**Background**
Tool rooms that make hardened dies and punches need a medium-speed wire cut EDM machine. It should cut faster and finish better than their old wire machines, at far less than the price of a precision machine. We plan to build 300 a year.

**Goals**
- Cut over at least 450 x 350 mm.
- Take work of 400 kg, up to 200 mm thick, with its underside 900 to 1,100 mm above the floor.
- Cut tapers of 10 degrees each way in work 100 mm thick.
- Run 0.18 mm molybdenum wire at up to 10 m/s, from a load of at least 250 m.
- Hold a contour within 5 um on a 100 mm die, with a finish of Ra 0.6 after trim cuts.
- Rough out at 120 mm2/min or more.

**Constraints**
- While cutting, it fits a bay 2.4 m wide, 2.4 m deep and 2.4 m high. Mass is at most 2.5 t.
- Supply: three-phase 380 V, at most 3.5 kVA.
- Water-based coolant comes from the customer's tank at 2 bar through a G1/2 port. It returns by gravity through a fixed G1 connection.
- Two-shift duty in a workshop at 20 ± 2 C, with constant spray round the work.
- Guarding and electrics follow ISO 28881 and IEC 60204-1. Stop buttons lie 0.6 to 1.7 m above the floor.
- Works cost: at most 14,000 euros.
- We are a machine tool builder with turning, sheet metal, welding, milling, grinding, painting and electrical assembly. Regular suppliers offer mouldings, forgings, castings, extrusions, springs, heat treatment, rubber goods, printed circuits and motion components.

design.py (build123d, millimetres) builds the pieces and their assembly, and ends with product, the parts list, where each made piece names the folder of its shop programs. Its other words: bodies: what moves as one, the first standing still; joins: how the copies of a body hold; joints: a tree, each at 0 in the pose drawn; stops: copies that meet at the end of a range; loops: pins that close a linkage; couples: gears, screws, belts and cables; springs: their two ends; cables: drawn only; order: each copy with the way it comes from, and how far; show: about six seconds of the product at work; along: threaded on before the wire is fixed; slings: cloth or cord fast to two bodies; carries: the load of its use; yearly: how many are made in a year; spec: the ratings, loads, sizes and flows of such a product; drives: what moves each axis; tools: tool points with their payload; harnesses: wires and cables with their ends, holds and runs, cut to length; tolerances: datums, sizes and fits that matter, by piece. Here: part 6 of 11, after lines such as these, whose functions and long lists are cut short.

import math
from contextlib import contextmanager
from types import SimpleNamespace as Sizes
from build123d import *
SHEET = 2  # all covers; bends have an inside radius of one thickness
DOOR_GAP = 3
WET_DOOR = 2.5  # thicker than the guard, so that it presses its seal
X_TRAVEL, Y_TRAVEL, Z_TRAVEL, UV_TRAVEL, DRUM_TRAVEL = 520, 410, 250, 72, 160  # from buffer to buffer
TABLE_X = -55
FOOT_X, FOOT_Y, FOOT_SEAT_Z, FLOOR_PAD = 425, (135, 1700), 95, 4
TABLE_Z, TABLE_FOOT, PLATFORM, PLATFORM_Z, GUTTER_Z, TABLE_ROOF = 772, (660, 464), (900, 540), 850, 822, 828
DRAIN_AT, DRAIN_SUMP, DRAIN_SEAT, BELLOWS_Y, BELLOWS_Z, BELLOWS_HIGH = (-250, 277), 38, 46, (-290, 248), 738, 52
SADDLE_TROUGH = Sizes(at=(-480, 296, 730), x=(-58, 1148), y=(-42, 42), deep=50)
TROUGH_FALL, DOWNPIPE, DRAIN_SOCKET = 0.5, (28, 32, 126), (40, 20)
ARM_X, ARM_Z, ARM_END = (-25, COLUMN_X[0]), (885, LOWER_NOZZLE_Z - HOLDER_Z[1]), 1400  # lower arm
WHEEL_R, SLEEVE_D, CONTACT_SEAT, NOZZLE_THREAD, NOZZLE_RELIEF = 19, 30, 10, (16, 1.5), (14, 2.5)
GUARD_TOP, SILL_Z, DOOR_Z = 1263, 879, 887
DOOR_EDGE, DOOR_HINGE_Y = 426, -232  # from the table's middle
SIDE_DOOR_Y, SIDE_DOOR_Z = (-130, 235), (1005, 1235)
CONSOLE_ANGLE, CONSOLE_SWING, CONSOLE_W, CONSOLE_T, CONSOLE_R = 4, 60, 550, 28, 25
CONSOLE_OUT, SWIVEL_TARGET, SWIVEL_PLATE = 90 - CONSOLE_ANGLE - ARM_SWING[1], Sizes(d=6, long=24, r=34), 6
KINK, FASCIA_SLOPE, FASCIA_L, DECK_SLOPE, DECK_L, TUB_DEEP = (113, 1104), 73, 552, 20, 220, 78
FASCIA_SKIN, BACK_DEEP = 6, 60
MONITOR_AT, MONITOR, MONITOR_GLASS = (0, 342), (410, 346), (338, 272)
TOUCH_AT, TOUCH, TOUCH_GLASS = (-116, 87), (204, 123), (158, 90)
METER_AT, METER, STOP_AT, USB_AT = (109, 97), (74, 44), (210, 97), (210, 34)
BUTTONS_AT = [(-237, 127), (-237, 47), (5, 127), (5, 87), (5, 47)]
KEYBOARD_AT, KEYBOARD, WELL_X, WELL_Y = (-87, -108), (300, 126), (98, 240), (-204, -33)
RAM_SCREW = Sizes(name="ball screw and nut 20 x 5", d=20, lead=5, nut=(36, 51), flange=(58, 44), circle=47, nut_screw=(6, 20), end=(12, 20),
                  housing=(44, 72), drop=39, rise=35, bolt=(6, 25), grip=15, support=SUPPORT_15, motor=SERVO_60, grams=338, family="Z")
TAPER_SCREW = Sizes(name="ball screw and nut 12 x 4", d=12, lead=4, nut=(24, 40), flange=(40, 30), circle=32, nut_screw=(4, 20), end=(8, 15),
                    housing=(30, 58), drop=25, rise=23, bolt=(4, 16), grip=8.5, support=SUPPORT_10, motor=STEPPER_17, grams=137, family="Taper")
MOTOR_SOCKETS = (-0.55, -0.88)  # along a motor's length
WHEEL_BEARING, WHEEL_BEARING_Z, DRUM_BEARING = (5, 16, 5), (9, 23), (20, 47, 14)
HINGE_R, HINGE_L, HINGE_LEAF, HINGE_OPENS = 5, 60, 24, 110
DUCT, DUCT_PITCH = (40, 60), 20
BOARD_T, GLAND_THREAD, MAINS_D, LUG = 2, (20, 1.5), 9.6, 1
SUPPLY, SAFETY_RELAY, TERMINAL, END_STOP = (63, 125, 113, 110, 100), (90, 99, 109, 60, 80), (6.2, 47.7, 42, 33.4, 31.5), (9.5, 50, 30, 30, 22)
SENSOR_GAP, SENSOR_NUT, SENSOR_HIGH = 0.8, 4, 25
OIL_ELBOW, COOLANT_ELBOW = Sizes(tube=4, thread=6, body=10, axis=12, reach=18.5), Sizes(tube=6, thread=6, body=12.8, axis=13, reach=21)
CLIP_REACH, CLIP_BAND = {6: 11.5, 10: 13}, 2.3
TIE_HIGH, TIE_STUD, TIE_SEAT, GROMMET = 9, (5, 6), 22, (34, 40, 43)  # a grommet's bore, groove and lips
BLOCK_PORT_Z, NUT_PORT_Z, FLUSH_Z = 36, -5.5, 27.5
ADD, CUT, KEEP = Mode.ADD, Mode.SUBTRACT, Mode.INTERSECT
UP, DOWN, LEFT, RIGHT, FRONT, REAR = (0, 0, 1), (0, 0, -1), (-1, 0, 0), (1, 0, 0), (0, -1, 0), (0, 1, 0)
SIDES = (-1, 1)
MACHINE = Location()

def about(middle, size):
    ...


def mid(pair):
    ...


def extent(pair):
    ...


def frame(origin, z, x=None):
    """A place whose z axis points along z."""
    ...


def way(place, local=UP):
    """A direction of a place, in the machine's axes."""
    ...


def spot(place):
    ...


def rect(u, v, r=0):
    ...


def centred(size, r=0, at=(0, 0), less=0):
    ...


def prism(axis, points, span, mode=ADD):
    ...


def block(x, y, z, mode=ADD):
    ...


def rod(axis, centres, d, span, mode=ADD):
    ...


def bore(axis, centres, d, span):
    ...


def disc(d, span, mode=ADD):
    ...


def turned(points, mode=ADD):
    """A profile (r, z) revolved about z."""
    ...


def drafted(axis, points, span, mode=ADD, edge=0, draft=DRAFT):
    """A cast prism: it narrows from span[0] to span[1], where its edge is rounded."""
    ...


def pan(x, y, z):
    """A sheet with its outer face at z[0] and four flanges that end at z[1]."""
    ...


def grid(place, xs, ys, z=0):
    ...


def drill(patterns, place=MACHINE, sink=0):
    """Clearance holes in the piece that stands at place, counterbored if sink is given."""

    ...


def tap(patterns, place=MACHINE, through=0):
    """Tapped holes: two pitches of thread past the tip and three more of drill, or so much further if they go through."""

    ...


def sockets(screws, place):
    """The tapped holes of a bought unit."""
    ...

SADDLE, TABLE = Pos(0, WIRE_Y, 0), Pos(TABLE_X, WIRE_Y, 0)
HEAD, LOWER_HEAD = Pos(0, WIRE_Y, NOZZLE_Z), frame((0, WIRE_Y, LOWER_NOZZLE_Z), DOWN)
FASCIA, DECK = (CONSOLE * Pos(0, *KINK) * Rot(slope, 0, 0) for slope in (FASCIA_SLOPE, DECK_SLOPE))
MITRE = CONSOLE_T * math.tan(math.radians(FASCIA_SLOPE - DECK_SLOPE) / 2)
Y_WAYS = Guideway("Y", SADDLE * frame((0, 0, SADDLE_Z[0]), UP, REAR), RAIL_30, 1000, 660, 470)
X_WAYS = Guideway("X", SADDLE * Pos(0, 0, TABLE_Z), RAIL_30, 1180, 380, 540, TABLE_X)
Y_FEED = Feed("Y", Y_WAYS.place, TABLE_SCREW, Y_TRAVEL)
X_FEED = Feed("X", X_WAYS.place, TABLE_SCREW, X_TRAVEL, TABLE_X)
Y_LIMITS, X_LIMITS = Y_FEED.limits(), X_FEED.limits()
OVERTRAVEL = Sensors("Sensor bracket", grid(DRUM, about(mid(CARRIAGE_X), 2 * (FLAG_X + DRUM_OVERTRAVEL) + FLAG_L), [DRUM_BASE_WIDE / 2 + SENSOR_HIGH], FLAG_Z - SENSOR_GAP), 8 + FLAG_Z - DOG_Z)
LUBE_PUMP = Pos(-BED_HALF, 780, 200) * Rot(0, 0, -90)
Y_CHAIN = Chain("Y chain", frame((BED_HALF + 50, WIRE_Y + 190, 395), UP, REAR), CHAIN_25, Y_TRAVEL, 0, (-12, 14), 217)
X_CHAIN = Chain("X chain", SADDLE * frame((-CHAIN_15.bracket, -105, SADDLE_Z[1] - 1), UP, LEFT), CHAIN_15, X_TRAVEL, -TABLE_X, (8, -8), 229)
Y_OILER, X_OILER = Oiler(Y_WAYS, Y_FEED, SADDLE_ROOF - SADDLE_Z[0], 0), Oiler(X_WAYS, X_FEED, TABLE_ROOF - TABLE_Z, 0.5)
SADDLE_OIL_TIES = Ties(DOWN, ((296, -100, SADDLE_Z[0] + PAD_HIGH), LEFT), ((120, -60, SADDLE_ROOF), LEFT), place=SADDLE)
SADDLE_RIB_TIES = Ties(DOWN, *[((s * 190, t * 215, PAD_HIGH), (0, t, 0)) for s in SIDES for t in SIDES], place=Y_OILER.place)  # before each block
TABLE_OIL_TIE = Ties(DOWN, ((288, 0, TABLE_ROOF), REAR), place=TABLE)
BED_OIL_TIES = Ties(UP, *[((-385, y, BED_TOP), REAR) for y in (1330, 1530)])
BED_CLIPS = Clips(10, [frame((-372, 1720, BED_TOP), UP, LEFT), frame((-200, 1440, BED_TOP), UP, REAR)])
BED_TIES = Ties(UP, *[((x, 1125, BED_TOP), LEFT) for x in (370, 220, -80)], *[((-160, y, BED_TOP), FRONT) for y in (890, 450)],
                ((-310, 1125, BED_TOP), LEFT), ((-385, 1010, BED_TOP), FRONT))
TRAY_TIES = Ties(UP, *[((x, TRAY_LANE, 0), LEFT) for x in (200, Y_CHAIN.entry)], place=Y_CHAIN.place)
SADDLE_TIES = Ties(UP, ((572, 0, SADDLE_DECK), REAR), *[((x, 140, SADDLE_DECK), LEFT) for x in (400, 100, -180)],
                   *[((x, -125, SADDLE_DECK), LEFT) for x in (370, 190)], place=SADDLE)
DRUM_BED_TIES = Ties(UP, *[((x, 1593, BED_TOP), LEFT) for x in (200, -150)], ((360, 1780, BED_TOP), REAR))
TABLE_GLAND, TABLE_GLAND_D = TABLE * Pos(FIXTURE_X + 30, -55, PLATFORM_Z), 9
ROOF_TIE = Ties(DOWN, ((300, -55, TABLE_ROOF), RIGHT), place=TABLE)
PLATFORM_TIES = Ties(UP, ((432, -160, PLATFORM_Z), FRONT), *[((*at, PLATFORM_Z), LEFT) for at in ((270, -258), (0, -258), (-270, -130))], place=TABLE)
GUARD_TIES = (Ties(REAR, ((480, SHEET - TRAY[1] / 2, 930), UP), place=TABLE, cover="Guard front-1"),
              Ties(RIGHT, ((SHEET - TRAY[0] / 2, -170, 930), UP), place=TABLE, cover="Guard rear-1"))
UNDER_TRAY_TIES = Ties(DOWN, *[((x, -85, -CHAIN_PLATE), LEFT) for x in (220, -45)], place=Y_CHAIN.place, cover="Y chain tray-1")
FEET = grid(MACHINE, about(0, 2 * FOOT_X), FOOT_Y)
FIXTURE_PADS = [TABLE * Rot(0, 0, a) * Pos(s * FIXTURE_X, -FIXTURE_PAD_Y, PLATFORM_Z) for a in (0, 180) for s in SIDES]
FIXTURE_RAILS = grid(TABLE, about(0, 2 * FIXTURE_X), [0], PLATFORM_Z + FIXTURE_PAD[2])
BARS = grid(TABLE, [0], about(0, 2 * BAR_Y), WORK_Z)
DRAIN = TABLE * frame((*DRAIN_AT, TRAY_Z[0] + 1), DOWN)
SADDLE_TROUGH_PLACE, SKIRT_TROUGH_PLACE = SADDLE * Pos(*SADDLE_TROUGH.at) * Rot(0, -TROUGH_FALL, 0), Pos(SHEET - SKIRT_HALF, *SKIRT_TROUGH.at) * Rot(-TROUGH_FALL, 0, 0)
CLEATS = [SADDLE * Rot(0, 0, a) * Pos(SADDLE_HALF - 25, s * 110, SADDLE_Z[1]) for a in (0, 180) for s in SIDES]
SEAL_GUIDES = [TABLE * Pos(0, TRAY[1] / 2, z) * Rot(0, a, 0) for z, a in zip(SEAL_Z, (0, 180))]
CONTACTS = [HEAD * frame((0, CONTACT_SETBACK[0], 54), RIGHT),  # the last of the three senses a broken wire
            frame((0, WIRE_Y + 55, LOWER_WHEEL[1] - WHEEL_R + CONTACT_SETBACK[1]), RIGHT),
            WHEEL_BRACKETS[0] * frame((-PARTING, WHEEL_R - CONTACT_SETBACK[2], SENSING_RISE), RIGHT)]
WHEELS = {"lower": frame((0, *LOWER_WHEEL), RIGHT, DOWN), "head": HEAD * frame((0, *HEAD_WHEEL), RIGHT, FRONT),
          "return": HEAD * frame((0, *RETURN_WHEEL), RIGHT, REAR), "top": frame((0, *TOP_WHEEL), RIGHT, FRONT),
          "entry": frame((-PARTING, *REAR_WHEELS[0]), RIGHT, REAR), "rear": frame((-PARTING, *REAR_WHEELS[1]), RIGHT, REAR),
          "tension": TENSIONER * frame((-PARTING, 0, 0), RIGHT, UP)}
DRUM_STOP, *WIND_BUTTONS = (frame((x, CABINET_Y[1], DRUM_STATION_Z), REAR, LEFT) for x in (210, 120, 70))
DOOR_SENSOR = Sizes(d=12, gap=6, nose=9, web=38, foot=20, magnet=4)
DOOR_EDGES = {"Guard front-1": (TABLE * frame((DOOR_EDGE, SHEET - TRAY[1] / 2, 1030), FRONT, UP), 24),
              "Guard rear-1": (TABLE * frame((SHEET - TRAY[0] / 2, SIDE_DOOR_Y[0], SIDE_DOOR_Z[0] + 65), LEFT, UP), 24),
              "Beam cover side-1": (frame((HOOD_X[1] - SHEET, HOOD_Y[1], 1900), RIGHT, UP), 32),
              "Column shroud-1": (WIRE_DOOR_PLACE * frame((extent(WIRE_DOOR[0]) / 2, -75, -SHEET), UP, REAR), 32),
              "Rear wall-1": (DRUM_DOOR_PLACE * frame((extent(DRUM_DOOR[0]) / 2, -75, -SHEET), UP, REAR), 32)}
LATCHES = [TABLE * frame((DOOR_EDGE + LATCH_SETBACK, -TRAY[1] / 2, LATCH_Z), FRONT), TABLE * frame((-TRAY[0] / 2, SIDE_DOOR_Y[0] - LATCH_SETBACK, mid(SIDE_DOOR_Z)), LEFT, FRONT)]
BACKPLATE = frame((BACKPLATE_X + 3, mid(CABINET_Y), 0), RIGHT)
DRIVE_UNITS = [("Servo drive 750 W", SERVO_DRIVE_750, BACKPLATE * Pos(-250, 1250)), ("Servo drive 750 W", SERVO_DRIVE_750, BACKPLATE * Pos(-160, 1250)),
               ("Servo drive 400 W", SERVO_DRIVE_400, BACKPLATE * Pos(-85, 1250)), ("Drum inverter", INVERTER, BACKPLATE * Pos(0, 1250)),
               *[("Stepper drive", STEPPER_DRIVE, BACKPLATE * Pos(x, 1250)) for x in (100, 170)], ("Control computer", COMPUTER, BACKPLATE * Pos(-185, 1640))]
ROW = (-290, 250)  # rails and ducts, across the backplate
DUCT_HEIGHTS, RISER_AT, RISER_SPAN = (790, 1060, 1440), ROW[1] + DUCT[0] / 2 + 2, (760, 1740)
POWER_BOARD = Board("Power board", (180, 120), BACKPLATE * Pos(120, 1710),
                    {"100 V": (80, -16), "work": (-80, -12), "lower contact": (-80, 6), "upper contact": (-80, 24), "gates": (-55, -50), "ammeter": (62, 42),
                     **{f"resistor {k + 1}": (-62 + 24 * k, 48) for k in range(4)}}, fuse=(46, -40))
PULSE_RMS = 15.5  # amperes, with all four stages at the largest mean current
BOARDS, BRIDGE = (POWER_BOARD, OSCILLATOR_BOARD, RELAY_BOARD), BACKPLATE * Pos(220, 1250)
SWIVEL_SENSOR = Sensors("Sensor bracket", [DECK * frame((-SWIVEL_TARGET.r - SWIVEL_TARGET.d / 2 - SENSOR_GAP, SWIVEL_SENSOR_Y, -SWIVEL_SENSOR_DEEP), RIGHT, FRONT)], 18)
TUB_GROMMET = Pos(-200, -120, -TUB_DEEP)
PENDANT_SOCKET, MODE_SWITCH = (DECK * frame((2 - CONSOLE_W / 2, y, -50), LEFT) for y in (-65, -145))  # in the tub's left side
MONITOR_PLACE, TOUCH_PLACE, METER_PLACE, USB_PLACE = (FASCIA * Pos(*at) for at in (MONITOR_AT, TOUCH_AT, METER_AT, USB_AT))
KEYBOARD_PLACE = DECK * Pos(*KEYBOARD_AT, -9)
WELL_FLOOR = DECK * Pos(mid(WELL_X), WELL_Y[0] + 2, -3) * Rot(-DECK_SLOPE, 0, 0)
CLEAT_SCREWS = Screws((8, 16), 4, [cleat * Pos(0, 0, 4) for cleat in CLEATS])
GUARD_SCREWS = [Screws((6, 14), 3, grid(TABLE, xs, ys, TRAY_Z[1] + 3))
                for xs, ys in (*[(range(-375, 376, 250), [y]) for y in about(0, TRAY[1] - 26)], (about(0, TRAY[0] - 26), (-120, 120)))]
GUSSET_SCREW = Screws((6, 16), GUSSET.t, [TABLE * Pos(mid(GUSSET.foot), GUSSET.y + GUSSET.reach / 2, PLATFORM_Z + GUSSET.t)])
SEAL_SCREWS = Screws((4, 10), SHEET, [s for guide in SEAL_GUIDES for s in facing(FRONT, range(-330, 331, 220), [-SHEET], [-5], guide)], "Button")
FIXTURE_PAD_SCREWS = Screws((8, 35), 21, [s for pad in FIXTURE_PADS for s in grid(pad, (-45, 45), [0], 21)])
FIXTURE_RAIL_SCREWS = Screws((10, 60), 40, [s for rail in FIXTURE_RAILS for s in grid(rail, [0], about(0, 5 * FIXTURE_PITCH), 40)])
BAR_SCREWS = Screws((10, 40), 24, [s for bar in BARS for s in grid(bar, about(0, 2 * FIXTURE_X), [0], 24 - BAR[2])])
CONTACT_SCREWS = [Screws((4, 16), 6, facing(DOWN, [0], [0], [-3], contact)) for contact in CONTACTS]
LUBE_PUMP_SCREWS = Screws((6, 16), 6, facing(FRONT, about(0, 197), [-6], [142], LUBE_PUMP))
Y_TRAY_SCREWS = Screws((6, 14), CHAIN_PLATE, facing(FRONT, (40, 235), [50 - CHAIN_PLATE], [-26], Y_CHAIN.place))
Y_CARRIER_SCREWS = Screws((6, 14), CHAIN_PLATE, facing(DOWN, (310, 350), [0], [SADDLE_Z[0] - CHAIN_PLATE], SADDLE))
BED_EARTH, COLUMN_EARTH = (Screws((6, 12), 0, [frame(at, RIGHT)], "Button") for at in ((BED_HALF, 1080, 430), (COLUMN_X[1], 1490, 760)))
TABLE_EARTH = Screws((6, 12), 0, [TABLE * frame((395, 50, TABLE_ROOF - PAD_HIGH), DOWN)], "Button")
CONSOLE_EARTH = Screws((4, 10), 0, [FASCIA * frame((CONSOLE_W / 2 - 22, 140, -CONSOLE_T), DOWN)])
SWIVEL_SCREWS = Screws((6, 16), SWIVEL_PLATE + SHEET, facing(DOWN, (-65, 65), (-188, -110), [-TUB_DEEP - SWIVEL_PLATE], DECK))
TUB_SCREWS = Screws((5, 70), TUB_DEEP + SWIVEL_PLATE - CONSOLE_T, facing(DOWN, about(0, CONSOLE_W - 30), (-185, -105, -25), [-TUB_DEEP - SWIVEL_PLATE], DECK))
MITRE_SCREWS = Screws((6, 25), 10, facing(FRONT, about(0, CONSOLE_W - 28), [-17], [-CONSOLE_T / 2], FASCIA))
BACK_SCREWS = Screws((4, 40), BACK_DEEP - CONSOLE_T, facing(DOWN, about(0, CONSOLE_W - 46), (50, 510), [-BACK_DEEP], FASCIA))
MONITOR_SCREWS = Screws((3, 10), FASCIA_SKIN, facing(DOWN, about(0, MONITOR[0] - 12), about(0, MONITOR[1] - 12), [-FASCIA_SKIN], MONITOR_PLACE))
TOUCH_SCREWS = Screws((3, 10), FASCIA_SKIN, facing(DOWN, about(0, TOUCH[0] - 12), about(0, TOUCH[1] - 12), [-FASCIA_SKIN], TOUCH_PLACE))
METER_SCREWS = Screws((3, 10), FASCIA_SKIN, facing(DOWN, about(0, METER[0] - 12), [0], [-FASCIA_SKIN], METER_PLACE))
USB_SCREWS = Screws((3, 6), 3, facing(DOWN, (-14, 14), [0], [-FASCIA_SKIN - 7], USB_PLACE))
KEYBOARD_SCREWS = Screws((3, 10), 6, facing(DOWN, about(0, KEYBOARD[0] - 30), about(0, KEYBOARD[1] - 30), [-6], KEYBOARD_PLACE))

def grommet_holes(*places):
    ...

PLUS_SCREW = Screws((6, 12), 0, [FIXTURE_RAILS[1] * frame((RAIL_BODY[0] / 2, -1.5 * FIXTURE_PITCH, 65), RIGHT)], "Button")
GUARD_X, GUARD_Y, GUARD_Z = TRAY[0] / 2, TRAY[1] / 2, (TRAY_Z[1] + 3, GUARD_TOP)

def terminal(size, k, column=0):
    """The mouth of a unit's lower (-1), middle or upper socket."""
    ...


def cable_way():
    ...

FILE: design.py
def make_swivel_plate():  # it reaches under the deck's six spacers, so that the tub carries nothing
    z = (-TUB_DEEP - SWIVEL_PLATE, -TUB_DEEP)
    with BuildPart() as plate:
        prism("Z", rect(about(0, CONSOLE_W - 12), (-200, -14), 6), z)
        cable_way()
        bore("Z", [spot(TUB_GROMMET)[:2]], GROMMET[2] + 3, z)
        drill((SWIVEL_SCREWS, TUB_SCREWS), DECK)
        tap(SWIVEL_SENSOR.screws, DECK)
    return plate.part


def make_console_tub():
    with BuildPart() as tub:
        pan(about(0, CONSOLE_W - 4), (14 - DECK_L, MITRE), (-TUB_DEEP, -CONSOLE_T))
        cable_way()
        drill(SWIVEL_SCREWS, DECK)
        drill((TUB_SCREWS, SWIVEL_SENSOR.screws), DECK)
        grommet_holes(TUB_GROMMET)
        for place, d in ((PENDANT_SOCKET, GLAND_THREAD[0] + 0.3), (MODE_SWITCH, 22.5)):
            with Locations(DECK.inverse() * place):
                disc(d, (-SHEET, 0), CUT)
    return tub.part


def plate_outline(long):
    half, past = CONSOLE_W / 2, -math.copysign(MITRE, long)
    return [(-half, past), (half, past), (half, long, CONSOLE_R), (-half, long, CONSOLE_R)]


def console_plate(long, pockets):
    """A plate from the mitre at y = 0 to its rounded end."""
    past = -math.copysign(MITRE, long)
    prism("Z", plate_outline(long), (-CONSOLE_T, 0))
    prism("X", [(0, 0), (past, 0), (past, -CONSOLE_T)], about(0, CONSOLE_W), CUT)
    for points, span in pockets:
        prism("Z", points, span, CUT)


DECK_POCKETS = [(rect(about(0, CONSOLE_W - 56), (30 - DECK_L, 40), 10), (-CONSOLE_T, -15)),
                (centred(KEYBOARD, 4, KEYBOARD_AT, -0.5), (0, -9)), (rect(WELL_X, WELL_Y, 10), (0, -CONSOLE_T))]
FASCIA_POCKETS = [(rect(about(0, CONSOLE_W - 56), (-40, FASCIA_L - 22), 10), (-CONSOLE_T, -FASCIA_SKIN)),
                  *[(centred(size, 4, at, 11.5), (0, -CONSOLE_T)) for size, at in ((MONITOR, MONITOR_AT), (TOUCH, TOUCH_AT), (METER, METER_AT))]]
USB_BOSS, USB_BOSS_HIGH, USB_WINDOW = centred((44, 26), 5, USB_AT), 4, centred((14, 18), 2, USB_AT)


def make_key_deck():
    with BuildPart() as deck:
        console_plate(-DECK_L, DECK_POCKETS)
        bore("Z", [KEYBOARD_AT], 20, (-15, 0))  # for its lead
        drill(KEYBOARD_SCREWS, DECK)
        drill(MITRE_SCREWS, DECK, 20)
        tap(TUB_SCREWS, DECK)
    return deck.part


def make_mouse_well():
    level = Plane(DECK.inverse() * WELL_FLOOR)
    size, at = (extent(WELL_X), extent(WELL_Y)), (mid(WELL_X), mid(WELL_Y))
    with BuildPart() as room:
        drafted("Z", centred(size, 8, at, 2.4), (0, -TUB_DEEP), draft=1)
        split(bisect_by=level, keep=Keep.TOP)
        fillet(room.faces().sort_by(Axis(level.origin, level.z_dir))[0].edges(), 2.5)
    with BuildPart() as well:
        drafted("Z", centred(size, 10, at, 0.12), (0, -TUB_DEEP), draft=0.5)
        split(bisect_by=level.offset(-2.5), keep=Keep.TOP)
        fillet(well.faces().sort_by(Axis(level.origin, level.z_dir))[0].edges(), 4.5)
        add(room.part, mode=CUT)
    return well.part


def make_fascia():
    skin = (-FASCIA_SKIN, 0)
    with BuildPart() as fascia:
        console_plate(FASCIA_L, FASCIA_POCKETS)
        prism("Z", USB_BOSS, (-FASCIA_SKIN - USB_BOSS_HIGH, -FASCIA_SKIN))
        prism("Z", USB_WINDOW, (-CONSOLE_T, 0), CUT)
        bore("Z", [STOP_AT], 22.5, skin)  # 22 hole
        bore("Z", BUTTONS_AT, 12.2, skin)
        drill((MONITOR_SCREWS, TOUCH_SCREWS, METER_SCREWS), FASCIA)
        tap((MITRE_SCREWS, BACK_SCREWS, USB_SCREWS, CONSOLE_EARTH), FASCIA)
    return fascia.part


def make_console_back():
    with BuildPart() as back:
        pan(about(0, CONSOLE_W - 28), (-MITRE, FASCIA_L - 14), (-BACK_DEEP, -CONSOLE_T))
        drill(BACK_SCREWS, FASCIA)
    return back.part


def make_keyboard():
    with BuildPart() as keyboard:
        prism("Z", centred(KEYBOARD, 4), (0, 8))
        keys = [(19.4 * (column - 7), 19.6 * (row - 2.5)) for row in range(6) for column in range(15) if row or not 4 <= column <= 8]
        with Locations(*keys):
            block((-7.7, 7.7), (-7.7, 7.7), (8, 12))
        block(about(-19.4, 93), about(-49, 15.4), (8, 12))  # space bar
        sockets(KEYBOARD_SCREWS, KEYBOARD_PLACE)
    return keyboard.part


def make_mouse():
    with BuildPart() as mouse:
        for z, wide, long, y in ((0, 58, 102, 0), (10, 62, 106, 0), (24, 54, 88, -5), (33, 30, 46, -11)):
            with BuildSketch(Plane.XY.offset(z)):
                with Locations((0, y)):
                    RectangleRounded(wide, long, 0.42 * wide)
        loft()
        rod("X", [(26, 21)], 20, (-3, 3))  # wheel
    return mouse.part


def make_push_button():
    with BuildPart() as button:
        turned([(0, -24), (6, -24), (6, 0), (8, 0), (7, 2), (5, 2), (5, 3.5, 0.5), (0, 3.5)])
    return button.part


def make_stop_collar():
    with BuildPart() as collar:
        turned([(0, -48), (11, -48), (11, 0), (15, 0), (15, 10), (13, 13), (7.05, 13), (7.05, -5), (0, -5)])
    return collar.part


def make_stop_head():
    with BuildPart() as head:
        turned([(0, 0), (7, 0), (7, 18), (20, 18), (20, 29, 4), (0, 32)])
    return head.part


def make_mode_switch():  # its key is kept by the setter
    with BuildPart() as switch:
        turned([(0, -40), (11, -40), (11, 0), (15, 0), (15, 10), (13, 13), (0, 13)])
        block((-4, 4), (-1, 1), (3, 13), CUT)
    return switch.part


def make_usb_socket():
    with BuildPart() as socket:
        prism("Z", centred((13.6, 17.6), 2), (-30, 0))
        prism("Z", centred((38, 20), 4), (-FASCIA_SKIN - 7, -FASCIA_SKIN - 4))
        block((-2.6, 2.6), (-6.3, 6.3), (-9, 0), CUT)
        drill(USB_SCREWS, USB_PLACE)
    return socket.part


def make_meter_dial():
    with BuildPart() as dial:
        prism("Z", centred(METER, less=6), (5, 5.8))
        with Locations((0, -22)):
            with PolarLocations(31, 11, 50, 80, endpoint=True):
                block((-2.5, 2.5), (-0.3, 0.3), (5.5, 5.8), CUT)  # scale
            with PolarLocations(21, 1, 130):
                block((-10, 7), (-0.4, 0.4), (5.8, 6.1))  # needle
    return dial.part


# ================================================================ the copies, in the order of assembly
PLACES, BODIES, SCREW_SIZES, RAIL_DEVICES = {}, {"frame": []}, {}, {}
ORDER, JOINS, JOINTS, STOPS, COUPLES, DRIVES, SPRINGS, SLINGS, HARNESSES = [], [], [], [], [], [], [], [], []
BENCHES = [ORDER]


def copy(piece, body, place=MACHINE):
    PLACES.setdefault(piece, []).append(place)
    BODIES.setdefault(body, []).append(f"{piece}-{len(PLACES[piece])}")
    return BODIES[body][-1]


def step(copies, source=UP, travel=100, **how):
    BENCHES[-1].append({"put": copies, **(how or {"from": list(source), "travel": travel})})
    return copies


def put(piece, body, place=MACHINE, source=UP, travel=100, **how):
    return step([copy(piece, body, place)], source, travel, **how)[0]


def put_all(piece, body, places, source=UP, travel=100):
    return step([copy(piece, body, place) for place in places], source, travel)


def fasten(screws, body, *moves):
    """moves: their way out from where they leave their holes, if that is not straight."""
    SCREW_SIZES[screws.name] = ("ISO4762" if screws.head == "Cap" else "ISO7380") + f" M{screws.d}x{screws.long}"
    for source in dict.fromkeys(tuple(way(seat)) for seat in screws.seats):
        copies, out = [copy(screws.name, body, seat) for seat in screws.seats if tuple(way(seat)) == source], screws.long + 2
        step(copies, source, out, **({"path": [[out * v for v in source], *moves]} if moves else {}))


def join(how, first, *others):
    JOINS.extend([other, first, how] for other in others)


def clinch(screws, *sheets):
    """Presses the screws' nuts in from behind; the sheets share them in turn."""
    for k, seat in enumerate(screws.seats):
        nut = put("Clinch nut M5", "frame", seat * frame((0, 0, -screws.grip - SHEET), DOWN), way(seat, DOWN), 5)
        join("press", sheets[k * len(sheets) // len(screws.seats)], nut)


@contextmanager
def aside(name, source=UP, travel=300, **how):
    """A unit that is built on the bench, then fitted whole."""
    BENCHES.append([])
    yield
    steps = BENCHES.pop()
    BENCHES[-1].append({"group": name, "steps": steps})
    step(["@" + name], source, travel, **how)


def joint(name, kind, on, moves, place, axis=UP, **more):
    JOINTS.append({"name": name, "type": kind, "on": on, "moves": moves, "at": spot(place), "axis": way(place, axis), **more})


def fit_ways(ways, base, slide, end=LEFT):
    put_all(ways.name + " rail", base, ways.rails, way(ways.place), 40)
    fasten(ways.rail_screws, base)
    for pair in (ways.blocks[2:], ways.blocks[:2])[::-end[0]]:
        put_all(ways.name + " block", slide, pair, way(ways.place, end), ways.long)


def fit_feed(feed, axis, base, slide):
    """Screw, nut, supports and motor of one axis, with their joints."""
    kit, support, motor, family, rotor = feed.kit, feed.kit.support, feed.kit.motor, feed.kit.family, axis.split()[0] + " screw"
    tail, drive, long = way(feed.screw), way(feed.screw, DOWN), 2 * feed.reach + 30
    with aside(rotor + " set", way(feed.place), 100):
        screw = put(feed.name + " screw", rotor, feed.screw)
        nut = put(feed.name + " nut", slide, feed.nut, tail, long)
        put(family + " nut housing", slide, feed.housing, tail, long)
        fasten(feed.nut_screws, slide)
        if kit in (RAM_SCREW, TAPER_SCREW):
            put("Grease nipple", slide, feed.port(), way(feed.port()), 8)
        buffers = [put("Buffer", slide, place, way(place), 12) for place in feed.buffers]
        fixed, rings = step([copy(family + " fixed support", base, feed.screw), copy(family + " thrust bearings", rotor, feed.screw)], drive)
        put(family + " lock nut", rotor, feed.screw * Pos(0, 0, -support.journal), drive)
        free, bearing = step([copy(family + " free support", base, feed.tail), copy(family + " tail bearing", rotor, feed.tail)], tail)
        put(family + " circlip", rotor, feed.tail * Pos(0, 0, support.bearing[2]), in_place="opened")
        join("press", screw, bearing)
        if motor:
            coupling = put(family + " coupling", rotor, feed.coupling, drive)
    fasten(feed.support_screws, base)
    ends = about(-feed.stands, feed.travel)
    if motor:
        joint(axis, "slide", base, slide, feed.housing, RIGHT, range=ends)
        with aside(axis + " motor", drive, 60):
            put(family + " motor bracket", base, feed.bracket)
            case, shaft = step([copy(family + " motor", base, feed.motor), copy(family + " motor shaft", rotor, feed.motor)], drive, 45)
            fasten(feed.motor_screws, base)
        fasten(feed.bracket_screws, base)
        JOINS.extend([coupling, end, "clamp"] for end in (screw, shaft))
        rated, peak = (round(torque * 2 * math.pi * 0.9 / kit.lead * 1000, -1) for torque in motor.torque)
        DRIVES.append({"joint": axis, "by": [case, shaft], "rated": rated, "peak": peak, "speed": {"Table": 50, "Z": 20, "Taper": 10}[family], "brake": "brake" in motor.name})
    else:
        joint(axis, "slide", slide, base, feed.housing, LEFT, range=ends)
    joint(rotor, "hinge", base, rotor, feed.screw)
    COUPLES.append({"follows": rotor, "drive": axis, "ratio": 360 / kit.lead, "between": [screw, nut], "unit": True})
    STOPS.extend({"joint": axis, "at": end, "between": pair} for end, *pair in zip(ends, buffers, (free, fixed)))

def fit_sensors(sensors, body, piece="Limit sensor"):
    put_all(sensors.bracket, body, sensors.brackets, way(sensors.screws.seats[0]), 20)
    fasten(sensors.screws, body)
    back, side = way(sensors.places[0], DOWN), way(sensors.places[0], REAR)
    put_all("Sensor nut", body, sensors.brackets, side, 15)
    put_all("Sensor nut", body, [bracket * Pos(0, 0, -SHEET - SENSOR_NUT) for bracket in sensors.brackets], back, 20)
    put_all(piece, body, sensors.places, back, 30)


def weld_sensor_bracket(wall, body):
    """Returns its place."""
    edge, inset = DOOR_EDGES[wall]
    bracket = edge * Pos(0, inset, -DOOR_SENSOR.gap - DOOR_SENSOR.nose)
    join("weld", wall, put("Door sensor bracket", body, bracket, way(edge, DOWN), 30))
    return bracket


def from_inside(place, inward):
    """A way in along a shut door; inward: how far from the door it starts."""
    return {"path": [[25 * v for v in way(place, REAR)], [inward * v for v in way(place, DOWN)]]} if inward else {}


def fit_door_sensor(bracket, body, inward=0):
    """Returns its plug."""
    place, back = bracket * Pos(0, 0, DOOR_SENSOR.nose), way(bracket, DOWN)
    put("Door sensor nut", body, bracket, way(bracket, REAR), 20, **from_inside(bracket, inward))
    put("Door sensor nut", body, bracket * Pos(0, 0, -SHEET - SENSOR_NUT), back, 20)
    return plug(put("Door sensor", body, place, back, 30), "M8 4", place * frame((0, 0, -50), DOWN))


def fit_door_magnet(wall, door, thick=SHEET, inward=0):
    edge, inset = DOOR_EDGES[wall]
    join("glue", door + "-1", put("Door magnet", door.lower(), edge * Pos(0, inset, SHEET - thick), way(edge, REAR), 20, **from_inside(edge, inward)))


def fit_stop_button(name, body, place, wall):
    unit = step([copy("Stop button collar", body, place), copy("Stop button head", name, place)], way(place))
    put("Stop button nut", body, place * Pos(0, 0, -wall - 6), way(place, DOWN))
    joint(name, "slide", body, name, place, DOWN, range=[0, 5], holds_by=unit)


def fit_push_buttons(body, places, wall):
    put_all("Push button", body, places, way(places[0]))
    put_all("Push button nut", body, [place * Pos(0, 0, -wall - 2.5) for place in places], way(places[0], DOWN))


def fit_clips(clips, body):
    """Returns the holds that they give a line."""
    holds = [{"by": put(clips.name, body, place, way(place), 15), "at": spot(place * Pos(0, 0, clips.d / 2 + CLIP_BAND)), "along": way(place, REAR)} for place in clips.places]
    fasten(clips.screws, body)
    return holds


def fit_ties(ties, body, *bundles, **how):
    """Returns the holds that they give; bundles: how thick the cables are at each, the last for all that follow."""
    if isinstance(ties, tuple):
        return [hold for row in ties for hold in fit_ties(row, body, *bundles)]
    copies = step([copy("Tie base" if ties.cover else "Tie mount", body, place) for place in ties.places], way(ties.places[0]), 8, **how)
    if ties.cover:
        join("glue", ties.cover, *copies)
    return [{"tie": mount, "at": spot(place * Pos(0, 0, TIE_HIGH + d / 2)), "along": way(place, RIGHT)}
            for mount, place, d in zip(copies, ties.places, bundles + bundles[-1:] * len(copies))]


def fit_chain(chain, body, *bundles):
    put(chain.name, body, chain.place, way(chain.place), 30)
    fasten(chain.screws, body, [60 * v for v in way(chain.place, LEFT)], [300 * v for v in way(chain.place)])
    return fit_ties(chain.ties, body, *bundles)


def chain_runs(chain, fixed, moving):
    """The run of each lane, from its hold at the fixed end to that at the moving one."""
    straight = 2 * (chain.run + chain.size.r) - chain.entry - chain.tail - chain.stands
    radii = [(Vector(*end["at"]) - Vector(*start["at"])).dot(Vector(*way(chain.place))) / 2 for start, end in zip(fixed, moving)]
    return [{"via": [start, round(straight + (math.pi - 2) * r), end], "chain": True} for start, end, r in zip(fixed, moving, radii)]


def fit_grommets(*places):
    put_all("Grommet", "frame", places, way(places[0]), 12)


def fitting(on, place):
    return {"on": on, "by": "fitting", "at": spot(place), "out": way(place)}


def fit_elbow(piece, size, body, place, pushed_in=0):
    return fitting(put(piece, body, place, way(place), 8), place * frame((size.reach - pushed_in, 0, size.axis), RIGHT))


def harness(name, after, ends, runs, cables=(), wires=()):
    """In the runs."""
    runs, holds = [run if isinstance(run, dict) else {"via": run} for run in runs], []
    for item in (item for run in runs for item in run["via"]):
        holds += [item] * (isinstance(item, dict) and item not in holds)
    HARNESSES.append({"name": name, "after": after, "ends": ends, "holds": {f"hold {k}": hold for k, hold in enumerate(holds)}, "cables": list(cables), "wires": list(wires),
                      "runs": [run | {"via": [f"hold {holds.index(item)}" if item in holds else item for item in run["via"]]} for run in runs]})


def tube(d):
    return [{"kind": {4: "PU hose 4x2.5", 6: "PU hose 6x4", 10: "PU hose 10x6.5"}[d], "d": d, "from": "from", "to": "to"}]


def hose(name, d, after, start, *route):
    """A line from one fitting to another, the last of the route; on the way lie free lengths, points and clips."""
    harness(name, after, {"from": start, "to": route[-1]}, [["from", *route[:-1], "to"]], tube(d))


def plug(on, by, place, row=RIGHT):
    return {"on": on, "by": by, "at": spot(place), "out": way(place), "row": way(place, row), "keyed": "marker sleeves"}


def named(piece, place):
    return f"{piece}-{[spot(at) for at in PLACES[piece]].index(spot(place)) + 1}"


def unit_plug(k, socket, by, column=0):
    piece, size, place = DRIVE_UNITS[k]
    return plug(named(piece, place), by, place * terminal(size, socket, column), REAR)


def board_plug(board, socket):
    return {"board": board.name + "-1", "ref": f"J{list(board.sockets).index(socket) + 1}", "out": way(board.place), "keyed": "marker sleeves"}


def clamps(on, place, count, pitch, by="ferrule"):
    """A row of terminals along x of the place; the wires leave along z."""
    return {"on": on, "by": by, "at": spot(place), "out": way(place), "pins": {str(k + 1): spot(place * Pos((k - (count - 1) / 2) * pitch, 0)) for k in range(count)}}


def rail_clamps(tag, side, count, first=0):
    """So many of a device's upper (1) or lower terminals after the first few, or so many single terminals from this one on."""
    piece, size, place = RAIL_DEVICES[tag]
    row = 1 if size is TERMINAL else 16 if size is SAFETY_RELAY else count
    deep, pitch = (0, size[0]) if size is TERMINAL else (4, 0.7 * size[0] / row)
    shift = (first + (count - row) / 2) * pitch
    return clamps(named(piece, place), place * frame((-shift, side * (size[1] / 2 - deep), 0.55 * size[4]), (0, side, 0), LEFT), count, pitch)


def safety_plug(column, pins):
    """One of the four input plugs on the safety relay's front."""
    piece, size, place = RAIL_DEVICES["K3"]
    return plug(named(piece, place), f"Micro-Fit 2x{pins // 2}", place * Pos((column - 1.5) * size[0] / 4, 0, size[2]), REAR)


def stop_clamps(place, side):
    return clamps(named("Stop button collar", place), place * frame((side * 11, 0, -38), (side, 0, 0), UP), 4, 5)


def button_lugs(place):
    return clamps(named("Push button", place), place * frame((0, 0, -24), DOWN), 2, 5, "solder")


def ring(on, d, place, out):
    """A lug that lies on z = 0 of the place."""
    return {"on": on, "by": f"ring M{d}", "at": spot(place), "out": out, "row": way(place)}


def fit_earth_stud(wall, body, place, out):
    join("weld", wall, stud := put("Earth stud", body, place, way(place), 20))
    put("Nut M6", body, frame(spot(place), way(place), out) * Pos(0, 0, 2 + LUG) * Rot(0, 0, 30), way(place), 15)  # a flat toward the lug's barrel
    return ring(stud, 6, place * Pos(0, 0, 2), out)


def wired(nets, size, amps, *ends):
    """Wires side by side that loop from end to end. An end is its name, or its name and the first of its pins."""
    ends = [(end, 1) if isinstance(end, str) else end for end in ends]
    return [[net, f"{a}.{first + k}", f"{b}.{last + k}", size.split("mm2")[0] + "mm2 green-yellow" + " flex" * ("flex" in size) if net.endswith("PE") else size, 0 if net.endswith("PE") else amps]
            for (a, first), (b, last) in zip(ends, ends[1:]) for k, net in enumerate(nets)]


def lines(name):
    return [f"{name} L{k}" for k in (1, 2, 3)]


def in_duct(u, v):
    return {"at": spot(BACKPLATE * Pos(u, v, DUCT[1] / 2)), "along": UP if u == RISER_AT else REAR}


def dressed(start, *route, corner=4.5, **more):
    """A run that is bent by hand from the point start along the route's points; each rounded corner makes it so much shorter."""
    points = [start, *route[1:-1], route[-1]["at"]]
    return {"via": [route[0], math.ceil(sum(map(math.dist, points, points[1:])) - corner * len(route[1:-1])) + 1, *route[1:]], "dressed": True, **more}


def drop(end, height):
    """Where an end's wires begin, and their corners on the way through the nearest slot into a duct; in the backplate's frame."""
    if "board" in end:
        board = next(board for board in BOARDS if end["board"].startswith(board.name))
        start = board.place * Pos(*list(board.sockets.values())[int(end["ref"][1:]) - 1], 22)
    else:
        start = Pos(Vector(*end["at"]) + Vector(*end["out"]) * (5 if end["by"] == "ferrule" else 10))
    u, v, w = spot(BACKPLATE.inverse() * start)
    slot, before = ROW[0] + DUCT_PITCH * round((u - ROW[0]) / DUCT_PITCH), height + math.copysign(40, v - height)
    return [(u, v, w), *[(u, v, w + 30), (slot, before, w + 30)] * (not end["out"][2]), (slot, before, DUCT[1] / 2), (slot, height, DUCT[1] / 2)]


def trunk(duct, stops):
    """Its long stretches lie loose in the duct."""
    return [dressed(a["at"], a, b, **({"in": duct} if math.dist(a["at"], b["at"]) > 100 else {})) for a, b in zip(stops, stops[1:])]


def duct_runs(ends, rows, riser_stops, cables):
    """The ends of each row drop into its duct; the ducts join the upright one."""
    runs = trunk("Upright duct-1", [in_duct(RISER_AT, v) for v in sorted([*riser_stops, *[height + 40 for height in DUCT_HEIGHTS]])])
    for k, (height, names) in enumerate(zip(DUCT_HEIGHTS, rows), 1):
        drops = {name: drop(ends[name], height) for name in names}
        second = sorted(points[-1][0] for points in drops.values())[1]
        stops = {name: max(points[-1][0], second) + 25 for name, points in drops.items()}
        for name, points in drops.items():
            start, *corners = [spot(BACKPLATE * Pos(*at)) for at in points]
            screened = any(name in (lead["from"], lead["to"]) for lead in cables)
            runs.append(dressed(start, name, *corners, in_duct(stops[name], height), corner=4 if not screened else 7 if "board" in ends[name] else 14))
        line = [in_duct(u, height) for u in sorted(set(stops.values()))]
        runs += [*trunk(f"Wiring duct-{k}", line), dressed(line[-1]["at"], line[-1], in_duct(RISER_AT, height)["at"], in_duct(RISER_AT, height + 40))]
    return runs


def motor_plug(feed, socket, by):
    motor = feed.kit.motor
    return plug(named(feed.kit.family + " motor", feed.motor), by, feed.motor * frame((0, 0.65 * motor.square, MOTOR_SOCKETS[socket] * motor.long), REAR))


def cable(kind, d, start, end, cores, amps, skip=0):
    """Its cores, as net and colour, lie on like pins at both ends, save that so many are skipped at its start."""
    return {"kind": f"{len(cores)}x{kind}", "d": d, "from": start, "to": end, "cores": [[net, str(skip + pin), str(pin), colour, amps] for pin, (net, colour) in enumerate(cores, 1)]}


def phases(axis):
    return [(axis + " U", "brown"), (axis + " V", "black"), (axis + " W", "grey"), ("PE", "green-yellow")]


def servo_cables(axis, feed, drive, amps, brake=()):
    """Returns the ends and the cables between a drive and its motor."""
    power = phases(axis) + list(brake)
    encoder = [(f"{axis} encoder {net}", colour) for net, colour in (("5V", "brown"), ("D+", "white"), ("0V", "blue"), ("D-", "black"))]
    ends = {axis + " drive": unit_plug(drive, -1, f"pluggable 5.08 {len(power)}"), axis + " motor": motor_plug(feed, 0, f"M12 power {len(power)}"),
            axis + " feedback": unit_plug(drive, 0, "D-sub 9"), axis + " encoder": motor_plug(feed, 1, "M12 4")}
    return ends, [cable("0.75 screened robot cable", 8.1 if brake else 6.9, axis + " drive", axis + " motor", power, amps),
                  cable("0.14 screened robot cable", 4.5, axis + " feedback", axis + " encoder", encoder, 0.1)]


def stepper_cables(axis, feed, drive):
    coils = [(f"{axis} {net}", colour) for net, colour in (("A+", "black"), ("A-", "green"), ("B+", "red"), ("B-", "blue"))]
    return ({axis + " drive": unit_plug(drive, -1, "pluggable 3.81 4"), axis + " motor": motor_plug(feed, 1, "JST XH 4")},
            [cable("0.25 screened robot cable", 5.2, axis + " drive", axis + " motor", coils, 1.7)])


def sensor_plug(place):
    return plug(named("Limit sensor", place), "M8 3", place * frame((0, 0, -50), DOWN))


def sensor_cable(start, end, skip=0):
    return cable("0.14 screened robot cable", 4, start, end, [("+24V", "brown"), (end, "black"), ("0V", "blue")], 0.02, skip)


def sensor_cables(socket, **axes):
    """Each sensor has three pins of its own on the motion card."""
    ends = {f"{axis} limit {k}": sensor_plug(place) for axis, sensors in axes.items() for k, place in enumerate(sensors.places, 1)}
    return ends | {"limits": unit_plug(6, socket, f"Micro-Fit 2x{3 * len(axes)}")}, [sensor_cable("limits", end, 3 * k) for k, end in enumerate(ends)]


def park_plug(sensors):
    return plug(named("Park sensor", sensors.places[0]), "M8 4", sensors.places[0] * frame((0, 0, -50), DOWN))


def park_cable(end, skip):
    """Both outputs are on only while the sensor sees its target, so a broken lead reads as not parked."""
    return cable("0.14 screened robot cable", 4.4, "safety", end, [("+24V", "brown"), (end + " 1", "white"), ("0V", "blue"), (end + " 2", "black")], 0.02, skip)


def two_channels(end, skip):
    """The cable to a switch with two contacts; the safety relay sends its own test pulses through each."""
    cores = [(f"{end} {net}", colour) for net, colour in (("test 1", "brown"), ("channel 1", "white"), ("test 2", "blue"), ("channel 2", "black"))]
    return cable("0.14 screened robot cable", 4.4, "safety", end, cores, 0.01, skip)


def door_cables(column, **sensors):
    ends = {name + " door": end for name, end in sensors.items()}
    return ends | {"safety": safety_plug(column, 4 * len(ends))}, [two_channels(end, 4 * k) for k, end in enumerate(ends)]


def drum_station_cables(door):
    """Drum door, stop button, both winding buttons and both overtravel sensors."""
    ends, cables = {"safety": safety_plug(2, 18), "drum door": door, "drum stop": stop_clamps(DRUM_STOP, 1)}, [two_channels("drum door", 0), two_channels("drum stop", 4)]
    for k, (button, sensor) in enumerate(zip(WIND_BUTTONS, OVERTRAVEL.places)):
        wind, overtravel = f"wind {k + 1}", f"overtravel {k + 1}"
        ends |= {wind: button_lugs(button), overtravel: sensor_plug(sensor)}
        cables += [cable("0.25 cable", 4, "safety", wind, [("+24V", "brown"), (wind, "blue")], 0.01, 8 + 2 * k), sensor_cable("safety", overtravel, 12 + 3 * k)]
    return ends, cables


def under_head(screws, out):
    return ring(named(screws.name, screws.seats[0]), screws.d, screws.seats[0], out)


def spark_lead(socket, net, screws, out, **more):
    """Each wire carries half of the pulse current: one goes to each contact block, and two, from a pin each, go to one lug on the fixture."""
    size, pins = ("1.5 mm2 red flex", (1, 2)) if net == "WORK" else ("2.5 mm2 black flex", (1,))
    return {socket: board_plug(POWER_BOARD, socket), "lug": under_head(screws, out) | more}, [wire for pin in pins for wire in wired([net], size, PULSE_RMS / 2, (socket, pin), "lug")]


def loom(name, parts, *runs):
    """A part is some ends, and the cables or wires between them."""
    links = [one for _, links in parts for one in links]
    harness(name, "@backplate", {end: at for ends, _ in parts for end, at in ends.items()}, [run if isinstance(run, dict) else {"via": run, "cover": "ties"} for run in runs],
            [one for one in links if isinstance(one, dict)], [one for one in links if isinstance(one, list)])


def oil_lines(oiler, manifold, holds, elbows, after, lengths, last=((),) * 4):
    """lengths: to a near block, to the roof's hold, from there to a far block, and to the nut. last: a further hold and length before each block."""
    blocks = [(*way_in, elbow) for way_in, elbow in zip(last, elbows)]
    for side, end, hold, far, near in zip(SIDES, ("tail", "drive"), holds, blocks[::2], blocks[1::2]):
        hose(f"Oil {oiler.ways.name} near {end} block", 4, after, fitting(manifold, oiler.port(side, 3)), lengths[0], *near)
        hose(f"Oil {oiler.ways.name} far {end} block", 4, after, fitting(manifold, oiler.port(side, 2)), lengths[1], hold, lengths[2], *far)
    hose(f"Oil {oiler.ways.name} nut", 4, after, fitting(manifold, oiler.port(1, 0)), lengths[3], spot(oiler.place * Pos(68, 60, 10)), elbows[4])


def fit_wheel(name, body):
    place, rotor = WHEELS[name], name + " wheel"
    with aside(rotor + " cartridge", LEFT, 60):
        seat = put("Wheel seat", body, place)
        join("press", seat, put("Wheel sleeve", body, place, RIGHT, 50))
        put("Wheel spacer", rotor, place * Pos(0, 0, WHEEL_BEARING_Z[0] + WHEEL_BEARING[2]), RIGHT, 50)
        for z, source in zip(WHEEL_BEARING_Z, (LEFT, RIGHT)):
            outer, _ = step([copy("Wheel bearing outer ring", body, place * Pos(0, 0, z)), copy("Wheel bearing inner ring", rotor, place * Pos(0, 0, z))], source, 50)
            join("press", seat, outer)
        put("Guide wheel", rotor, place, LEFT, 50)
        put("Lock nut M4", rotor, place * Pos(0, 0, WHEEL_BEARING_Z[1] + WHEEL_BEARING[2]), RIGHT, 30)
        join("press", seat, put("Wheel cap", body, place, RIGHT, 30))
    put("Set screw M5x6", body, place * frame((SLEEVE_D / 2 + 5.98, 0, 25), RIGHT), way(place, RIGHT), 25)  # every set screw has thread locker
    joint(rotor, "hinge", body, rotor, place)


def fit_contact(k, carrier, body):
    join("glue", carrier, put("Contact post", body, CONTACTS[k], LEFT, 40))
    put("Contact block", body, CONTACTS[k], LEFT, 30)
    fasten(CONTACT_SCREWS[k], body)


def fit_guide(head, screws, body):
    with aside(("upper" if head is HEAD else "lower") + " guide", way(head, DOWN), 30):
        put("Guide holder", body, head)
        put("Wire guide", body, head, way(head), 40)
        put("Nozzle", body, head, way(head, DOWN), 30)
        elbow = fit_elbow("Coolant elbow", COOLANT_ELBOW, body, head * frame((-16, 0, FLUSH_Z), LEFT, (0, -0.6 if head is HEAD else -1, 1)))
    fasten(screws, body)
    return elbow


def hang(door, wall, body, on, pins, **more):
    """Welds the hinges on. A pin's x points to the door, its z outward."""
    for pin in pins:
        fixed, leaf = step([copy("Hinge fixed leaf", on, pin), copy("Hinge door leaf", body, pin)], way(pin), 40)
        join("weld", wall, fixed)
        join("weld", door, leaf)
    joint(body, "hinge", on, body, pins[0], FRONT, range=[0, HINGE_OPENS], **more)
    STOPS.append({"joint": body, "at": HINGE_OPENS, "between": [leaf, wall]})


def fit_service_door(piece, wall, place, opening):
    body, (wide, high) = piece.lower(), (extent(span) for span in opening)
    join("weld", wall, put("Door stop", "frame", place * Pos(wide / 2, 75), way(place, DOWN), 30))
    door, lock = put(piece, body, place, way(place)), place * Pos(wide / 2 - DOOR_GAP - 30, 0)
    hang(door, wall, body, "frame", grid(place, [DOOR_GAP / 2 - wide / 2], about(0, high - 140), HINGE_R), after={body + " lock": 90})
    put("Lock barrel", body, lock, way(place), 30)
    put("Lock nut", body, lock * Pos(0, 0, -SHEET - 4), way(place, DOWN), 30)
    put("Lock cam", body + " lock", lock, way(place, DOWN), 30)
    joint(body + " lock", "hinge", body, body + " lock", lock)  # a stop inside the lock ends it at a quarter turn


def welded(body, place, first, *others):
    """Sheets that are welded to the first, each coming from its side."""
    base = put(first, body, place)
    join("weld", base, *[put(piece, body, place, source) for piece, source in others])
    return base


# Bed, saddle and table
put("Bed", "frame")
for k, foot in enumerate(FEET):
    with aside(f"foot {k + 1}", DOWN, 70):
        stud = put("Levelling foot", "frame", foot)
        put("Thin nut M24", "frame", foot * Pos(0, 0, FOOT_SEAT_Z - 12))
        join("glue", stud, put("Floor pad", "frame", foot, DOWN))
fit_ways(Y_WAYS, "frame", "saddle")
fit_feed(Y_FEED, "y axis", "frame", "saddle")
fit_sensors(Y_LIMITS, "frame")
put("Lube pump", "frame", LUBE_PUMP, LEFT)
fasten(LUBE_PUMP_SCREWS, "frame")
fasten(BED_EARTH, "frame")
put("Y chain tray", "frame", Y_CHAIN.place, RIGHT)
UNDER_TRAY_TIED = fit_ties(UNDER_TRAY_TIES, "frame", 17)
fasten(Y_TRAY_SCREWS, "frame")
Y_CHAIN_TIED = fit_chain(Y_CHAIN, "frame", 14, 4)
BED_HOLDS, TRAY_TIED, BED_TIED, DRUM_BED_TIED = fit_clips(BED_CLIPS, "frame"), fit_ties(TRAY_TIES, "frame", 14), fit_ties(BED_TIES, "frame", 14, 14, 9, 7, 4, 6), fit_ties(DRUM_BED_TIES, "frame", 7)
BED_OIL_HOLDS = fit_ties(BED_OIL_TIES, "frame", OIL_ELBOW.tube)
Y_ELBOWS = [fit_elbow("Oil elbow", OIL_ELBOW, "saddle", place) for place in Y_OILER.elbows]
with aside("saddle"):
    put("Saddle", "saddle", SADDLE)
    Y_MANIFOLD = put("Oil manifold", "saddle", Y_OILER.manifold, DOWN)
    fasten(Y_OILER.screws, "saddle")
    put("Y chain carrier", "saddle", Y_CHAIN.carrier, DOWN)
    fasten(Y_CARRIER_SCREWS, "saddle")
    Y_CABLE_RUN, Y_OIL_RUN = chain_runs(Y_CHAIN, Y_CHAIN_TIED, fit_ties(Y_CHAIN.moving_ties, "saddle", 14, 4))
    Y_HOLDS, SADDLE_HOLDS, RIB_HOLDS = (fit_ties(ties, "saddle", OIL_ELBOW.tube) for ties in (Y_OILER.ties, SADDLE_OIL_TIES, SADDLE_RIB_TIES))
    SADDLE_TIED = fit_ties(SADDLE_TIES, "saddle", 7, 7, 4, 4, 8)
fasten(Y_WAYS.block_screws, "saddle")
fasten(Y_FEED.housing_screws, "saddle")
fit_ways(X_WAYS, "saddle", "table")
fit_feed(X_FEED, "x axis", "saddle", "table")
fit_sensors(X_LIMITS, "saddle")
X_CHAIN_TIED = fit_chain(X_CHAIN, "saddle", 8, 4)
X_ELBOWS = [fit_elbow("Oil elbow", OIL_ELBOW, "table", place) for place in X_OILER.elbows]
with aside("saddle cover"):
    band = welded("saddle", SADDLE, "Saddle cover", ("Saddle cover back", REAR), ("Saddle cover top", UP))
    join("weld", band, *put_all("Cover cleat", "saddle", CLEATS, DOWN, 150))
    with aside("saddle trough", path=[(0, -40, 0), (0, 0, -250)]):
        trough = put("Saddle trough", "saddle", SADDLE_TROUGH_PLACE)
        join("weld", trough, *[put("Saddle trough end", "saddle", SADDLE_TROUGH_PLACE * Pos(x + side * SHEET / 2, 0), (side, 0, 0)) for side, x in zip(SIDES, SADDLE_TROUGH.x)],
             put("Downpipe", "saddle", SADDLE_TROUGH_PLACE * Pos(0, 0, -DOWNPIPE[2]), DOWN))
    join("weld", "Saddle cover back-1", trough)
fasten(CLEAT_SCREWS, "saddle")
with aside("table"):
    put("Table", "table", TABLE)
    X_MANIFOLD = put("Oil manifold", "table", X_OILER.manifold, DOWN)
    fasten(X_OILER.screws, "table")
    fasten(TABLE_EARTH, "table")
    X_CABLE_RUN, X_OIL_RUN = chain_runs(X_CHAIN, X_CHAIN_TIED, fit_ties(X_CHAIN.moving_ties, "table", 8, 4))
    put("Table gland", "table", TABLE_GLAND, UP, 20)
    put("Drain spout", "table", DRAIN, DOWN)
    ROOF_TIED, PLATFORM_TIED = fit_ties(ROOF_TIE, "table", 8), fit_ties(PLATFORM_TIES, "table", 8, 4)
    X_HOLDS, TABLE_HOLDS = (fit_ties(ties, "table", OIL_ELBOW.tube) for ties in (X_OILER.ties, TABLE_OIL_TIE))
fasten(X_WAYS.block_screws, "table")
fasten(X_FEED.housing_screws, "table")
join("press", "Table-1", *put_all("Screw cap", "table", [Pos(*spot(seat)[:2], PLATFORM_Z) for seat in X_WAYS.block_screws.seats + X_FEED.housing_screws.seats]))
for side, piece in zip(SIDES, ("Left way bellows", "Right way bellows")):
    start = TABLE * Pos(0, mid(BELLOWS_Y)) * Rot(0, 0, 90 - 90 * side) * Pos(TABLE_FOOT[0] / 2, 0, BELLOWS_Z)
    bellows = put(piece, "saddle", start, in_place="threaded")  # laid in folded up, and drawn out to the wall
    join("glue", bellows, band, "Table-1")  # by glued-on hook-and-loop tape, so that it peels off for service
    SLINGS.append([bellows, "saddle", "table"])

# Fixture and splash guard
put_all("Insulating pad", "table", FIXTURE_PADS)
fasten(FIXTURE_PAD_SCREWS, "table")
put_all("Fixture rail", "table", FIXTURE_RAILS)
fasten(FIXTURE_RAIL_SCREWS, "table")
fasten(PLUS_SCREW, "table")
put_all("Fixture bar", "table", BARS)
fasten(BAR_SCREWS, "table")
with aside("splash guard"):
    welded("table", TABLE, "Guard frame", ("Guard front", UP), ("Guard rear", REAR), ("Gutter rim", UP))
    join("weld", "Guard front-1", "Guard rear-1", put("Hinge gusset", "table", TABLE, RIGHT))
    with aside("guard door", FRONT):
        welded("guard door", TABLE, "Guard door", ("Door lip", DOWN), ("Door stiffener", REAR))
    hang("Guard door-1", "Guard front-1", "guard door", "table",
         [TABLE * frame((-GUARD_X - HINGE_R, DOOR_HINGE_Y, z), LEFT, FRONT) for z in (DOOR_Z + 70, GUARD_TOP - 70)], after={"guard latch": -90})
    with aside("side door", LEFT):
        welded("side door", TABLE, "Side door", ("Side door lip", RIGHT))
    hang("Side door-1", "Guard rear-1", "side door", "table",
         [TABLE * frame((-GUARD_X - HINGE_R, SIDE_DOOR_Y[1] - DOOR_GAP / 2, z), LEFT, FRONT) for z in about(mid(SIDE_DOOR_Z), 140)], after={"side latch": -90})
    brackets = [weld_sensor_bracket(ties.cover, "table") for ties in GUARD_TIES]
    join("glue", "Guard door-1", put("Sight pane", "guard door", TABLE, REAR, 40))
    # The long seal goes in while its door stands open
    join("glue", "Guard front-1", put("Door seal", "table", TABLE, path=[(2, 2, 0), (0, 0, 420)], aside=dict.fromkeys(BODIES["guard door"], (-40, -40, 0))))
    join("glue", "Guard rear-1", put("Side door seal", "table", TABLE, path=[(11, 0, 0), (0, 0, 290)]))
    for name, latch in zip(("guard latch", "side latch"), LATCHES):
        button = put("Guard latch", name, latch, way(latch))
        washer = put("Wave washer", "table", latch * Pos(0, 0, 7.5), way(latch))
        put("Shoulder screw", "table", latch, way(latch))
        put("Nut M6", "table", latch * Pos(0, 0, -SHEET - 5.2), way(latch, DOWN), 20)  # with thread locker
        joint(name, "hinge", "table", name, latch, holds_by=[washer, button])
    GUARD_SENSORS, GUARD_TIED = [fit_door_sensor(bracket, "table", 40) for bracket in brackets], fit_ties(GUARD_TIES, "table", 6)
    for ties, door in zip(GUARD_TIES, ("Guard door", "Side door")):
        fit_door_magnet(ties.cover, door, WET_DOOR, 40)
    put("Seal guide", "table", SEAL_GUIDES[0], UP, 450)
    with aside("seal plate", UP, 450):
        join("glue", put("Seal plate", "seal plate", SADDLE), put("Arm wiper", "seal plate", SADDLE, REAR))
    put("Seal guide", "table", SEAL_GUIDES[1], REAR)
    fasten(SEAL_SCREWS, "table")
    joint("seal plate", "slide", "table", "seal plate", SADDLE * Pos(0, GUARD_Y, mid(ARM_Z)), LEFT, range=about(-TABLE_X, X_TRAVEL))
fasten(GUARD_SCREWS[0], "table", (0, 22, 0), (0, 0, 500))
for screws in (*GUARD_SCREWS[1:], GUSSET_SCREW):
    fasten(screws, "table")
